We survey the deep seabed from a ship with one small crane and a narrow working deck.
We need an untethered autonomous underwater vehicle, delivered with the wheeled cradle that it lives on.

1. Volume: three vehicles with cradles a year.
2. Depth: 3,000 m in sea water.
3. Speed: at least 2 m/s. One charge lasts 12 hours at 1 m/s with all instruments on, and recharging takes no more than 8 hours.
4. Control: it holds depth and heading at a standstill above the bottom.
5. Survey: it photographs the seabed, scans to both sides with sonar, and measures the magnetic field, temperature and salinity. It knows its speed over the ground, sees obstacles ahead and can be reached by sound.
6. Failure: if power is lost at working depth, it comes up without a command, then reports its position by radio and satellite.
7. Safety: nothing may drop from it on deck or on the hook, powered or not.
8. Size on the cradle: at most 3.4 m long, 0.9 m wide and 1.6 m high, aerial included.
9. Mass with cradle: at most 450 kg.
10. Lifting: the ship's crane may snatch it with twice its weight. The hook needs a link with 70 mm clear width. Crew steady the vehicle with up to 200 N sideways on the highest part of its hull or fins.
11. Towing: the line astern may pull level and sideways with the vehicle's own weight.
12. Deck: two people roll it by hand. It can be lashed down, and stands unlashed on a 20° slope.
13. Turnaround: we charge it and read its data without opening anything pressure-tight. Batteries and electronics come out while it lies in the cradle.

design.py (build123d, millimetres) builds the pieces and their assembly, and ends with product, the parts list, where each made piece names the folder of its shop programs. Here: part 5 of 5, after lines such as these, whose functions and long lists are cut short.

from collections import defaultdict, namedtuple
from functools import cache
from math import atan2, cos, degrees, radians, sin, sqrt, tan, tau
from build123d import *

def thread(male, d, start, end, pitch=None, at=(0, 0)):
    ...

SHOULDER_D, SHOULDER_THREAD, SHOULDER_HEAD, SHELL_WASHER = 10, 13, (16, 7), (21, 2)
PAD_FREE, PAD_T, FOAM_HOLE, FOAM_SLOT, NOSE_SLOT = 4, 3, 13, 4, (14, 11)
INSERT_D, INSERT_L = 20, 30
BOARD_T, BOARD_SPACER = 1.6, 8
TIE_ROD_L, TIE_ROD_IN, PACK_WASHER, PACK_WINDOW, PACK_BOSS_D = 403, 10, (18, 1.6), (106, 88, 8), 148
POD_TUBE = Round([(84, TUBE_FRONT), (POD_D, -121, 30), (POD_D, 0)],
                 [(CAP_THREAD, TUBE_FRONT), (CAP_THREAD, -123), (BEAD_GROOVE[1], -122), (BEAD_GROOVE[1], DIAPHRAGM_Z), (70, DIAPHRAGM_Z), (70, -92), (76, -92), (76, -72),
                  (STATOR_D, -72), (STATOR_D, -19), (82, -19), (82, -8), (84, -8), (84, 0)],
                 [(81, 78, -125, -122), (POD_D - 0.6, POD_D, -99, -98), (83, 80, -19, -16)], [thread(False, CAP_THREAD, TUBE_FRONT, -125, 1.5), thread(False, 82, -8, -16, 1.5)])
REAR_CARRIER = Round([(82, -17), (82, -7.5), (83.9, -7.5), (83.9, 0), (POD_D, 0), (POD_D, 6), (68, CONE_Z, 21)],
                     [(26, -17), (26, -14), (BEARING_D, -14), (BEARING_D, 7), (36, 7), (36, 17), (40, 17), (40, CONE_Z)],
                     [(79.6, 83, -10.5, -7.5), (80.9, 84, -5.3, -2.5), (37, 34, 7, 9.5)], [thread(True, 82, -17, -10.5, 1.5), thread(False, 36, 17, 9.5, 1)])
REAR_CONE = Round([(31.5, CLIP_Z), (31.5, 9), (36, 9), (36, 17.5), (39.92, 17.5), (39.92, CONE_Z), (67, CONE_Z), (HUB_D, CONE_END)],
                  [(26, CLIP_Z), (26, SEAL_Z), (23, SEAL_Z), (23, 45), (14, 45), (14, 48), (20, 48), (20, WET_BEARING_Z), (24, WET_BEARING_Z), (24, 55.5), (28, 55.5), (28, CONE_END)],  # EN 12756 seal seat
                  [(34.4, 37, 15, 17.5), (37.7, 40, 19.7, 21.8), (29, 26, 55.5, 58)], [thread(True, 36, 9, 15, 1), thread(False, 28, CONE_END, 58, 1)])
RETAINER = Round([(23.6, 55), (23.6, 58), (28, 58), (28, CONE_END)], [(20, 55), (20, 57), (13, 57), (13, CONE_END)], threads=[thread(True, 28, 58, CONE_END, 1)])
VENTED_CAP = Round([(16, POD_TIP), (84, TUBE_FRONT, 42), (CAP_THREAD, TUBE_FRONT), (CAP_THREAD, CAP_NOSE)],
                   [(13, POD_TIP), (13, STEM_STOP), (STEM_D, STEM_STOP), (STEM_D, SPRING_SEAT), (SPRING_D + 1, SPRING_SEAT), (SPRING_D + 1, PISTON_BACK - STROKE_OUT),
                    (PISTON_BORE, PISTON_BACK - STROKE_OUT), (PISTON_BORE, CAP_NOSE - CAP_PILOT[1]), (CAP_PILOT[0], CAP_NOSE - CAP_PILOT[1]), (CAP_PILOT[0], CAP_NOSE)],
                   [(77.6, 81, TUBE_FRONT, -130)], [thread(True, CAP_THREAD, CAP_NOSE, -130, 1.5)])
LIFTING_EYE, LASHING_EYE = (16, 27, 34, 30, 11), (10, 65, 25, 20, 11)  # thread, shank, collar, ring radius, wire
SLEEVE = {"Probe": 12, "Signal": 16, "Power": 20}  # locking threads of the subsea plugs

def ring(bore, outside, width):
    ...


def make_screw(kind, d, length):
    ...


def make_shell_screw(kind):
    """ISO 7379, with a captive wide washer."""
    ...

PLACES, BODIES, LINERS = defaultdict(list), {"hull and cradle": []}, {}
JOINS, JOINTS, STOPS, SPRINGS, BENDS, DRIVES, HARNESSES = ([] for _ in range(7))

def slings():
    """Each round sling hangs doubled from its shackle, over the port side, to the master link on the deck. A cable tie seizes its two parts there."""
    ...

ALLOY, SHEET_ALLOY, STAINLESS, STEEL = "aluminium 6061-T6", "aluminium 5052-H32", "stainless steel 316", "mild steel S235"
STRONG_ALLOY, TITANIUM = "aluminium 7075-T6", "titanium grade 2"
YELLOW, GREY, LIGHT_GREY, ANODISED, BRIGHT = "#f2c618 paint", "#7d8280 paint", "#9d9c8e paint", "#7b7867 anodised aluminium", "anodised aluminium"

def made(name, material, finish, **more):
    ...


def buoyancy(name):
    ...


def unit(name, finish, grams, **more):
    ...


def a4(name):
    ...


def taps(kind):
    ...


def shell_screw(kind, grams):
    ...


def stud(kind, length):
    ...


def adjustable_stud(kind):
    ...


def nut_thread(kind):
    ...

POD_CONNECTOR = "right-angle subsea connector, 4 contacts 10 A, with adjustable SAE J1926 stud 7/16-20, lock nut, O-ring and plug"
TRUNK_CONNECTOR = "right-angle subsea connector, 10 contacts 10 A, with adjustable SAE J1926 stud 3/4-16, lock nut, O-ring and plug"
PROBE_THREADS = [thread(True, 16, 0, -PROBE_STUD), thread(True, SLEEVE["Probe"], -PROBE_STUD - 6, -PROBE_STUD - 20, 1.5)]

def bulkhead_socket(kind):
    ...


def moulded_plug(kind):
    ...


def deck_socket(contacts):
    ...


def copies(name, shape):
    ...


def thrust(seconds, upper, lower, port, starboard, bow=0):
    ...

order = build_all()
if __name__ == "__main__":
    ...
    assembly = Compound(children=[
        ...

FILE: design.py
        *copies("Cap screw M6x30", make_screw("Cap screw", 6, 30)),  # Cap screw M6x30
        *copies("Cap screw M6x40", make_screw("Cap screw", 6, 40)),  # Cap screw M6x40
        *copies("Cap screw M6x55", make_screw("Cap screw", 6, 55)),  # Cap screw M6x55
        *copies("Cap screw M8x12", make_screw("Cap screw", 8, 12)),  # Cap screw M8x12
        *copies("Cap screw M8x20", make_screw("Cap screw", 8, 20)),  # Cap screw M8x20
        *copies("Cap screw M8x35", make_screw("Cap screw", 8, 35)),  # Cap screw M8x35
        *copies("Cap screw M8x55", make_screw("Cap screw", 8, 55)),  # Cap screw M8x55
        *copies("Shell screw M8x29", make_shell_screw("tail")),  # Shell screw M8x29
        *copies("Shell screw M8x38", make_shell_screw("nose")),  # Shell screw M8x38
        *copies("Shell screw M8x63", make_shell_screw("block")),  # Shell screw M8x63
        *copies("Shell pad", ring(SHOULDER_D, SHELL_WASHER[0] - 1, PAD_FREE)),  # Shell pad
        *copies("Sunk screw M4x14", make_screw("Sunk screw", 4, 14)),  # Sunk screw M4x14
        *copies("Sunk screw M4x16", make_screw("Sunk screw", 4, 16)),  # Sunk screw M4x16
        *copies("Sunk screw M5x10", make_screw("Sunk screw", 5, 10)),  # Sunk screw M5x10
        *copies("Sunk screw M5x12", make_screw("Sunk screw", 5, 12)),  # Sunk screw M5x12
        *copies("Sunk screw M5x16", make_screw("Sunk screw", 5, 16)),  # Sunk screw M5x16
        *copies("Sunk screw M6x16", make_screw("Sunk screw", 6, 16)),  # Sunk screw M6x16
        *copies("Sunk screw M6x20", make_screw("Sunk screw", 6, 20)),  # Sunk screw M6x20
        *copies("Sunk screw M8x40", make_screw("Sunk screw", 8, 40)),  # Sunk screw M8x40
        *copies("Sunk screw M12x40", make_screw("Sunk screw", 12, 40)),  # Sunk screw M12x40
    ])

    product = {
        "name": "Deep survey AUV on its deck cradle",
        "yearly": 3,
        "pieces": {
            "End side block": buoyancy("End side block"),
            "Mid side block": buoyancy("Mid side block"),
            "Aft back block": buoyancy("Aft back block"),
            "Long back block": buoyancy("Long back block"),
            "Bow back block": buoyancy("Bow back block"),
            "Aft belly block": buoyancy("Aft belly block"),
            "Mid belly block": buoyancy("Mid belly block"),
            "Fore belly block": buoyancy("Fore belly block"),
            "Bow belly block": buoyancy("Bow belly block"),
            "Long side filler": buoyancy("Long side filler"),
            "Short side filler": buoyancy("Short side filler"),
            "Long top filler": buoyancy("Long top filler"),
            "Short top filler": buoyancy("Short top filler"),
            "Small top filler": buoyancy("Small top filler"),
            "Side slab": buoyancy("Side slab"),
            "Gap filler": buoyancy("Gap filler"),
            "Bow filler": buoyancy("Bow filler"),
            "Cover filler": buoyancy("Cover filler"),
            "Key filler": buoyancy("Key filler"),
            "Nose": buoyancy("Nose"),
            "Tail block": buoyancy("Tail block"),
            "Upper port tail block": buoyancy("Upper port tail block"),
            "Port fin cap": buoyancy("Port fin cap"),
            "Starboard fin cap": buoyancy("Starboard fin cap"),
            "Top cover": made("Top cover", SHEET_ALLOY, "#d5d7dc paint"),
            "Bay panel": made("Bay panel", SHEET_ALLOY, "#6f6b66 paint"),
            "Cross frame": made("Cross frame", ALLOY, ANODISED),
            "Clamp jaw": made("Clamp jaw", ALLOY, ANODISED),
            "Locator": made("Locator", ALLOY, ANODISED),
            "Keeper lug": made("Keeper lug", ALLOY, ANODISED),
            "Bay frame": made("Bay frame", ALLOY, ANODISED),
            "Nose frame": made("Nose frame", ALLOY, ANODISED),
            "Upper rail": made("Upper rail", ALLOY, ANODISED),
            "Lower rail": made("Lower rail", ALLOY, ANODISED),
            "Starboard upper rail": made("Starboard upper rail", ALLOY, ANODISED),
            "Starboard lower rail": made("Starboard lower rail", ALLOY, ANODISED),
            "Sensor plate": made("Sensor plate", ALLOY, ANODISED),
            "Cover rib": made("Cover rib", ALLOY, ANODISED),
            "Tail bulkhead": made("Tail bulkhead", ALLOY, ANODISED),
            "Tail spine": made("Tail spine", ALLOY, ANODISED),
            "Upper fin": made("Upper fin", ALLOY, ANODISED),
            "Lower fin": made("Lower fin", ALLOY, ANODISED),
            "Cable guard": made("Cable guard", ALLOY, ANODISED),
            "Tunnel": made("Tunnel", ALLOY, ANODISED),
            "Tunnel strut": made("Tunnel strut", ALLOY, ANODISED),
            "Blank cap": made("Blank cap", STRONG_ALLOY, ANODISED),
            "Connector cap": made("Connector cap", STRONG_ALLOY, ANODISED),
            "Battery cap": made("Battery cap", STRONG_ALLOY, ANODISED),
            "Side fin": made("Side fin", ALLOY, BRIGHT),
            "Fin bracket": made("Fin bracket", SHEET_ALLOY, ANODISED),
            "Tail tip": made("Tail tip", ALLOY, BRIGHT),
            "Towing eye": made("Towing eye", STAINLESS, "stainless steel"),
            "Lifting beam": made("Lifting beam", ALLOY, ANODISED),
            "Back bar": made("Back bar", ALLOY, ANODISED),
            "Lifting post": made("Lifting post", TITANIUM, "stainless steel"),
            "Trim plate": made("Trim plate", STEEL, "zinc steel"),
            "Trim shim": made("Trim shim", STEEL, "zinc steel"),
            "Trim disc": made("Trim disc", STEEL, "zinc steel"),
            "Drop weight": made("Drop weight", STEEL, "zinc steel"),
            "Magnet foil": made("Magnet foil", STAINLESS, "stainless steel"),
            "Latch barrel": made("Latch barrel", ALLOY, ANODISED),
            "Latch plunger": made("Latch plunger", STAINLESS, "stainless steel"),
            "Release spring": made("Release spring", "stainless steel 304", "stainless steel"),
            "Pod tube": made("Pod tube", ALLOY, BRIGHT, threads=POD_TUBE.threads),
            "Pod lug": made("Pod lug", ALLOY, BRIGHT),
            "Rear carrier": made("Rear carrier", ALLOY, BRIGHT, threads=REAR_CARRIER.threads),
            "Rear cone": made("Rear cone", ALLOY, "#dedbcd anodised aluminium", threads=REAR_CONE.threads),
            "Bearing retainer": made("Bearing retainer", "acetal (POM)", "black plastic", threads=RETAINER.threads),
            "Front carrier": made("Front carrier", ALLOY, BRIGHT),
            "Vented cap": made("Vented cap", ALLOY, BRIGHT, threads=VENTED_CAP.threads),
            "Piston": made("Piston", "acetal (POM)", "white plastic"),
            "Piston stem": made("Piston stem", STAINLESS, "stainless steel"),
            "Slip washer": made("Slip washer", "acetal (POM)", "white plastic"),
            "Board insulator": made("Board insulator", "acetal (POM)", "white plastic"),
            "Piston spring": made("Piston spring", "stainless steel 304", "stainless steel"),
            "Shaft": made("Shaft", STAINLESS, "stainless steel"),
            "Spinner": made("Spinner", "acetal (POM)", "#e6e4dc plastic"),
            "Black propeller right": made("Black propeller right", "PA12", "#1c1d21 plastic", folder="propeller_right"),
            "Black propeller left": made("Black propeller left", "PA12", "#1c1d21 plastic", folder="propeller_left"),
            "Tan propeller right": made("Tan propeller right", "PA12", "#d9b677 plastic", folder="propeller_right"),
            "Tan propeller left": made("Tan propeller left", "PA12", "#d9b677 plastic", folder="propeller_left"),
            "Tunnel propeller": made("Tunnel propeller", "PA12", "#1c1d21 plastic"),
            "Electronics tube": made("Electronics tube", STRONG_ALLOY, ANODISED),
            "Battery tube": made("Battery tube", STRONG_ALLOY, ANODISED),
            "Pack spacer": made("Pack spacer", ALLOY, BRIGHT),
            "Pack plate": made("Pack plate", "acetal (POM)", "white plastic"),
            "Rack": made("Rack", SHEET_ALLOY, BRIGHT),
            "Rack ring": made("Rack ring", "acetal (POM)", "white plastic"),
            "Junction box": made("Junction box", "acetal (POM)", "black plastic"),
            "Box lid": made("Box lid", "acetal (POM)", "white plastic"),
            "Driver board": made("Driver board", "FR4", "green plastic"),
            "Junction board": made("Junction board", "FR4", "green plastic"),
            "Power board": made("Power board", "FR4", "green plastic"),
            "Cradle rail": made("Cradle rail", STEEL, GREY),
            "Cradle end": made("Cradle end", STEEL, GREY),
            "Cross member": made("Cross member", STEEL, GREY),
            "Small sleeve": made("Small sleeve", STEEL, GREY),
            "Large sleeve": made("Large sleeve", STEEL, GREY),
            "Shoe cheek": made("Shoe cheek", STEEL, LIGHT_GREY),
            "Shoe end": made("Shoe end", STEEL, LIGHT_GREY),
            "Handle": made("Handle", STEEL, LIGHT_GREY),
            "Splice plate": made("Splice plate", STEEL, "zinc steel"),
            "Outrigger": made("Outrigger", STEEL, "zinc steel"),
            "Gusset": made("Gusset", STEEL, "zinc steel"),
            "Saddle": made("Saddle", "HDPE", "#e9e5dc plastic"),
            "Hull stop": made("Hull stop", "acetal (POM)", "white plastic"),
            "Stator": unit("frameless brushless motor 78 x 60, 48 V 220 W, 1.6 N m, with Hall sensors, for running in oil", "copper", 1400),
            "Rotor": unit("frameless brushless motor 78 x 60, 48 V 220 W, 1.6 N m, with Hall sensors, for running in oil", "blackened steel", 300),
            "Seal head": unit("mechanical shaft seal 12 mm, spring-loaded, carbon on silicon carbide", "stainless steel", 22),
            "Seal seat": unit("mechanical shaft seal 12 mm, spring-loaded, carbon on silicon carbide", "black plastic", 6),
            "Diaphragm": unit("rolling diaphragm, bore 56, piston 48, beaded flange 77, fabric-reinforced NBR", "black rubber", 12, material="rubber NBR"),
            "Clamp liner": unit("rubber band 200 x 20 x 5, EPDM 45 Shore", "black rubber", 72, material="rubber EPDM"),
            "Pod connector": unit(POD_CONNECTOR, "black plastic", 63, threads=adjustable_stud("Signal")),
            "Pod lock nut": unit(POD_CONNECTOR, "stainless steel", 7, threads=[nut_thread("Signal")]),
            "Pod port ring": unit(POD_CONNECTOR, "black rubber", 0.1, material="rubber NBR"),
            "Trunk connector": unit(TRUNK_CONNECTOR, "black plastic", 110, threads=adjustable_stud("Trunk")),
            "Trunk lock nut": unit(TRUNK_CONNECTOR, "stainless steel", 10, threads=[nut_thread("Trunk")]),
            "Trunk port ring": unit(TRUNK_CONNECTOR, "black rubber", 0.3, material="rubber NBR"),
            "Signal socket": bulkhead_socket("Signal"),
            "Power socket": bulkhead_socket("Power"),
            "Trunk socket": bulkhead_socket("Trunk"),
            "Link socket": bulkhead_socket("Link"),
            "Data socket": bulkhead_socket("Data"),
            "Coax socket": bulkhead_socket("Coax"),
            "Feed socket": bulkhead_socket("Feed"),
            "Release socket": bulkhead_socket("Release"),
            "Lamp socket": bulkhead_socket("Lamp"),
            "Sonar socket": bulkhead_socket("Sonar"),
            "Thruster socket": bulkhead_socket("Thruster"),
            "Signal plug": moulded_plug("Signal"),
            "Power plug": moulded_plug("Power"),
            "Trunk plug": moulded_plug("Trunk"),
            "Link plug": moulded_plug("Link"),
            "Data plug": moulded_plug("Data"),
            "Coax plug": moulded_plug("Coax"),
            "Feed plug": moulded_plug("Feed"),
            "Release plug": moulded_plug("Release"),
            "Lamp plug": moulded_plug("Lamp"),
            "Sonar plug": moulded_plug("Sonar"),
            "Thruster plug": moulded_plug("Thruster"),
            "Probe plug": moulded_plug("Probe"),
            "Blanking plug": unit("subsea dummy plug with locking sleeve", "#b02a20 plastic", 30, threads=[thread(False, SLEEVE["Power"], 6, 22, 1.5)]),
            "Charge socket": deck_socket("4 contacts 30 A"),
            "Deck data socket": deck_socket("Ethernet"),
            "Relief valve": unit("subsea relief valve and vacuum port, 0.7 bar, 7/16-20, with its O-ring", "stainless steel", 35, threads=[stud("Signal", 13)]),
            "Port plug": unit("port plug 7/16-20 with its O-ring, stainless A4", "stainless steel", 25, threads=[stud("Signal", 13)]),
            "Signal nut": unit("connector lock nut 7/16-20, stainless A4", "stainless steel", 7, threads=[nut_thread("Signal")]),
            "Power nut": unit("connector lock nut 3/4-16, stainless A4", "stainless steel", 10, threads=[nut_thread("Trunk")]),
            "Battery pack": unit("lithium-ion battery pack 13S16P, 48 V 55 Ah, with cell protection and thermistors", "#2c62b0 plastic", 11500, threads=taps("Battery pack")),
            "Battery manager": unit("battery management unit 48 V, 32 A (50 A for 10 s), with 35 A main fuse, 12 A charge fuse, contactor, leak input and isolated CAN", "black plastic", 260),
            "Radio module": unit("GNSS, radio and satellite modem with serial port, 12 V 4 W, and a reserve cell for five days as a beacon", "blackened steel", 360, threads=taps("Module")),
            "Sonar processor": unit("side-scan sonar processor, two channels, with Ethernet switch and trigger repeater, 12 V 8 W", "blackened steel", 350, threads=taps("Module")),
            "Inertial navigator": unit("inertial navigation unit, 12 V 6 W", "blackened steel", 500, threads=taps("Module")),
            "Mission computer": unit("fanless mission and logging computer with two Ethernet ports, 12 V 8 W", "blackened steel", 380, threads=taps("Module")),
            "Leak probe": unit("leak probe, two electrodes", "white plastic", 3),
            "Acoustic modem": unit("acoustic modem and transponder with its own reserve battery, 3000 m, 48 V", "#9a8a5e paint", 3800, threads=taps("Hung")),
            "Doppler log": unit("Doppler velocity log, four beams, 3000 m, 12 V", "#2d4f86 plastic", 2700, threads=taps("Hung")),
            "Survey camera": unit("subsea stills camera with Ethernet and flash output, 3000 m, 12 V", "black plastic", 1200, threads=taps("Hung")),
            "Lamp": unit("subsea LED flash with trigger input, 3000 m, 48 V", "black plastic", 600, threads=taps("Hung")),
            "Release magnet": unit("potted electric holding magnet 70 mm, 48 V 4 W, 900 N", "zinc steel", 900, threads=taps("Hung")),
            "Port sonar array": unit("potted side-scan sonar array, port", "#33322e plastic", 2000),
            "Starboard sonar array": unit("potted side-scan sonar array, starboard", "#33322e plastic", 2000),
            "Echo sounder": unit("obstacle echo sounder, 3000 m, 12 V", "black plastic", 1100, threads=PROBE_THREADS),
            "Water probe": unit("conductivity, temperature and depth probe, 3000 m, 12 V", "black plastic", 1100, threads=PROBE_THREADS),
            "Magnetometer": unit("magnetometer in titanium housing, 3000 m, 12 V", "stainless steel", 1700),
            "Tube clip": unit("pipe clip 54 x 22, titanium", "#5d5240 paint", 25, flexible=True),
            "Antenna mast": unit("potted GNSS, radio and satellite antenna mast, 3000 m", "#b9b6a8 plastic", 480, threads=taps("Mast")),
            "Strobe base": unit("recovery strobe with its own cell, 3000 m", "#76624c plastic", 70),
            "Strobe lens": unit("recovery strobe with its own cell, 3000 m", "clear", 50),
            "Action camera": unit("action camera in dive case, on adhesive mount", "#7f8696 plastic", 150),
            "Camera mount": unit("action camera in dive case, on adhesive mount", "black plastic", 20),
            "Tape": unit("cloth tape 50 mm", "#4b5262 plastic", 15, material="fabric"),
            "Compensator": unit("spring-loaded oil compensator 0.15 l, 0.3 bar", "white plastic", 550, threads=taps("Compensator")),
            "Hose fitting": unit("compression fitting M10x1 for 6 mm hose, with its O-ring", "stainless steel", 20, threads=[thread(True, 10, 0, -20, 1)]),
            "Fill valve": unit("oil filling check valve M10x1 with its O-ring and sealing cap, stainless A4", "stainless steel", 22, threads=[thread(True, 10, 0, -20, 1)]),
            "Pod fill valve": unit("oil filling check valve M6 with its face O-ring and sealing cap, stainless A4", "stainless steel", 6, threads=[thread(True, 6, 0, -9)]),
            "Key switch": unit("potted reed switch 48 V 0.5 A in a steel keeper cup", "blackened steel", 120, threads=taps("Key switch"), material=STEEL),
            "Magnetic key": unit("magnet key, potted", "#d3261c plastic", 50),
            "Anode": unit("zinc anode 70 x 25 x 20", "zinc", 240),
            "Pod anode": unit("zinc button anode 24 x 11", "zinc", 25),
            "Tunnel shim": unit("shim ring DIN 988 4 x 8 x 0.5, stainless A4", "stainless steel", 0.2),
            "Spring pin": unit("spring pin ISO 8752 10 x 16, stainless", "stainless steel", 6),
            "Nose insert": unit("potting insert M8, stainless A4", "stainless steel", 60, threads=[thread(False, 8, 0, INSERT_L)]),
            "Tie mount": unit("screw-in cable tie mount M5, nylon", "black plastic", 1, threads=[thread(True, 5, 0, -9)]),
            "Rack spacer": unit("hexagon spacer M3x8 with a 3 mm stud", "brass", 2, threads=[thread(True, 3, 0, -3), thread(False, 3, BOARD_SPACER, 2)]),
            "Box spacer": unit("hexagon spacer M3x8 with a 6 mm stud", "brass", 2, threads=[thread(True, 3, 0, -6), thread(False, 3, BOARD_SPACER, 2)]),
            "Lifting eye": unit("lifting point M16 with oblong link and shackle, 1 t", "#55544f paint", 260, threads=[thread(True, 16, 0, -LIFTING_EYE[1])]),
            "Lifting link": unit("lifting point M16 with oblong link and shackle, 1 t", "#f09a1e paint", 160),
            "Shackle": unit("lifting point M16 with oblong link and shackle, 1 t", "#4a3a30 paint", 140),
            "Lashing eye": unit("eye bolt M10x65, galvanised", "zinc steel", 160, threads=[thread(True, 10, 0, -LASHING_EYE[1])]),
            "Master link": unit("master link 18 mm, grade 8", "#9c2f22 paint", 990),
            "Fixed castor": unit("fixed castor 125 mm with wheel brake for 21 N m, polyurethane on nylon, 250 kg", "zinc steel", 950),
            "Swivel plate": unit("swivel castor 125 mm with brake for 21 N m that locks wheel and swivel, polyurethane on nylon, 250 kg", "zinc steel", 550),
            "Swivel fork": unit("swivel castor 125 mm with brake for 21 N m that locks wheel and swivel, polyurethane on nylon, 250 kg", "zinc steel", 630),
            "Fixed wheel": unit("fixed castor 125 mm with wheel brake for 21 N m, polyurethane on nylon, 250 kg", "#dcd8e6 plastic", 230),
            "Fixed tyre": unit("fixed castor 125 mm with wheel brake for 21 N m, polyurethane on nylon, 250 kg", "#a3261a plastic", 150),
            "Swivel wheel": unit("swivel castor 125 mm with brake for 21 N m that locks wheel and swivel, polyurethane on nylon, 250 kg", "#dcd8e6 plastic", 230),
            "Swivel tyre": unit("swivel castor 125 mm with brake for 21 N m that locks wheel and swivel, polyurethane on nylon, 250 kg", "#a3261a plastic", 150),
            "Bearing 6201 inner": {"bought": "BEARING 6201"},
            "Bearing 6201 outer": {"bought": "BEARING 6201"},
            "Bearing 6901 inner": unit("full-ceramic ball bearing 12 x 24 x 6, silicon nitride with PEEK cage, for sea water", "black plastic", 2),
            "Bearing 6901 outer": unit("full-ceramic ball bearing 12 x 24 x 6, silicon nitride with PEEK cage, for sea water", "black plastic", 3),
            "Shaft clip": {"bought": "DIN6799 9"},
            "Drive pin": a4("ISO2338 4x24"),
            "Housing dowel": a4("ISO2338 8x24"),
            "Navigator dowel": a4("ISO2338 4x8"),
            "Oil plug": unit("countersunk sealing screw M5x10 with its O-ring, stainless A4", "stainless steel", 2, threads=[thread(True, 5, -3.1, -10)]),
            "Bleed screw": unit("countersunk sealing screw M5x16 with its O-ring, stainless A4", "stainless steel", 3, threads=[thread(True, 5, -3.1, -16)]),
            "Tie rod": a4(f"ROD M6x{TIE_ROD_L}"),
            "Trim stud": a4("ROD M10x105"),
            "Wide washer M6": unit("wide washer ISO 7093 6.4 x 18 x 1.6, stainless A4", "stainless steel", 3),
            "O ring 15.5x2.5": {"bought": "ORING 15.5x2.5"},
            "O ring 144x3.5": {"bought": "ORING 144x3.5"},
            "O ring 161x3.5": {"bought": "ORING 161x3.5"},
            "O ring 164x3.5": {"bought": "ORING 164x3.5"},
            "O ring 37x1.5": {"bought": "ORING 37x1.5"},
            "O ring 80x2": {"bought": "ORING 80x2"},
            "Nut M5": a4("ISO7040 M5"),
            "Nut M6": a4("ISO7040 M6"),
            "Nut M8": a4("ISO7040 M8"),
            "Nut M10": a4("ISO7040 M10"),
            "Nut M16": a4("ISO7040 M16"),
            "Bolt M8x150": a4("ISO4017 M8x150"),
            "Bolt M10x70": a4("ISO4017 M10x70"),
            "Bolt M10x130": a4("ISO4017 M10x130"),
            "Bolt M16x80": a4("ISO4017 M16x80"),
            "Button screw M4x10": a4("ISO7380 M4x10"),
            "Button screw M6x14": a4("ISO7380 M6x14"),
            "Button screw M6x16": a4("ISO7380 M6x16"),
            "Cap screw M3x6": a4("ISO4762 M3x6"),
            "Cap screw M3x8": a4("ISO4762 M3x8"),
            "Cap screw M4x30": a4("ISO4762 M4x30"),
            "Cap screw M4x35": a4("ISO4762 M4x35"),
            "Cap screw M5x12": a4("ISO4762 M5x12"),
            "Cap screw M5x16": a4("ISO4762 M5x16"),
            "Cap screw M5x20": a4("ISO4762 M5x20"),
            "Cap screw M5x35": a4("ISO4762 M5x35"),
            "Cap screw M6x16": a4("ISO4762 M6x16"),
            "Cap screw M6x30": a4("ISO4762 M6x30"),
            "Cap screw M6x40": a4("ISO4762 M6x40"),
            "Cap screw M6x55": a4("ISO4762 M6x55"),
            "Cap screw M8x12": a4("ISO4762 M8x12"),
            "Cap screw M8x20": a4("ISO4762 M8x20"),
            "Cap screw M8x35": a4("ISO4762 M8x35"),
            "Cap screw M8x55": a4("ISO4762 M8x55"),
            "Shell screw M8x29": shell_screw("tail", 28),
            "Shell screw M8x38": shell_screw("nose", 34),
            "Shell screw M8x63": shell_screw("block", 49),
            "Shell pad": unit("rubber washer 10 x 20 x 4, EPDM 50 Shore", "black rubber", 1, material="rubber EPDM"),
            "Sunk screw M4x14": a4("ISO10642 M4x14"),
            "Sunk screw M4x16": a4("ISO10642 M4x16"),
            "Sunk screw M5x10": a4("ISO10642 M5x10"),
            "Sunk screw M5x12": a4("ISO10642 M5x12"),
            "Sunk screw M5x16": a4("ISO10642 M5x16"),
            "Sunk screw M6x16": a4("ISO10642 M6x16"),
            "Sunk screw M6x20": a4("ISO10642 M6x20"),
            "Sunk screw M8x40": a4("ISO10642 M8x40"),
            "Sunk screw M12x40": a4("ISO10642 M12x40"),
        },
        "bodies": BODIES,
        "joins": JOINS,
        "joints": JOINTS,
        "stops": STOPS,
        "springs": SPRINGS,
        "bends": BENDS,
        "drives": DRIVES,
        "balances": True,  # it swims; on deck the cradle stands to 25 degrees, and is lashed by its eyes
        "beside": ["Master link-1"],  # it lies on the deck with both slings threaded through it
        "harnesses": HARNESSES,
        "cables": list(slings()),
        "order": order,
        "show": [thrust(2, 720, 720, 720, 720), thrust(1.5, 1620, 900, 1260, 1260, 360), thrust(1.5, 2160, 1440, 2160, 720, 360), thrust(1.5, 1800, 1800, 2160, 720, 1440)],
        "spec": {"grams": 280000 + 100000, "volts": 48},
    }
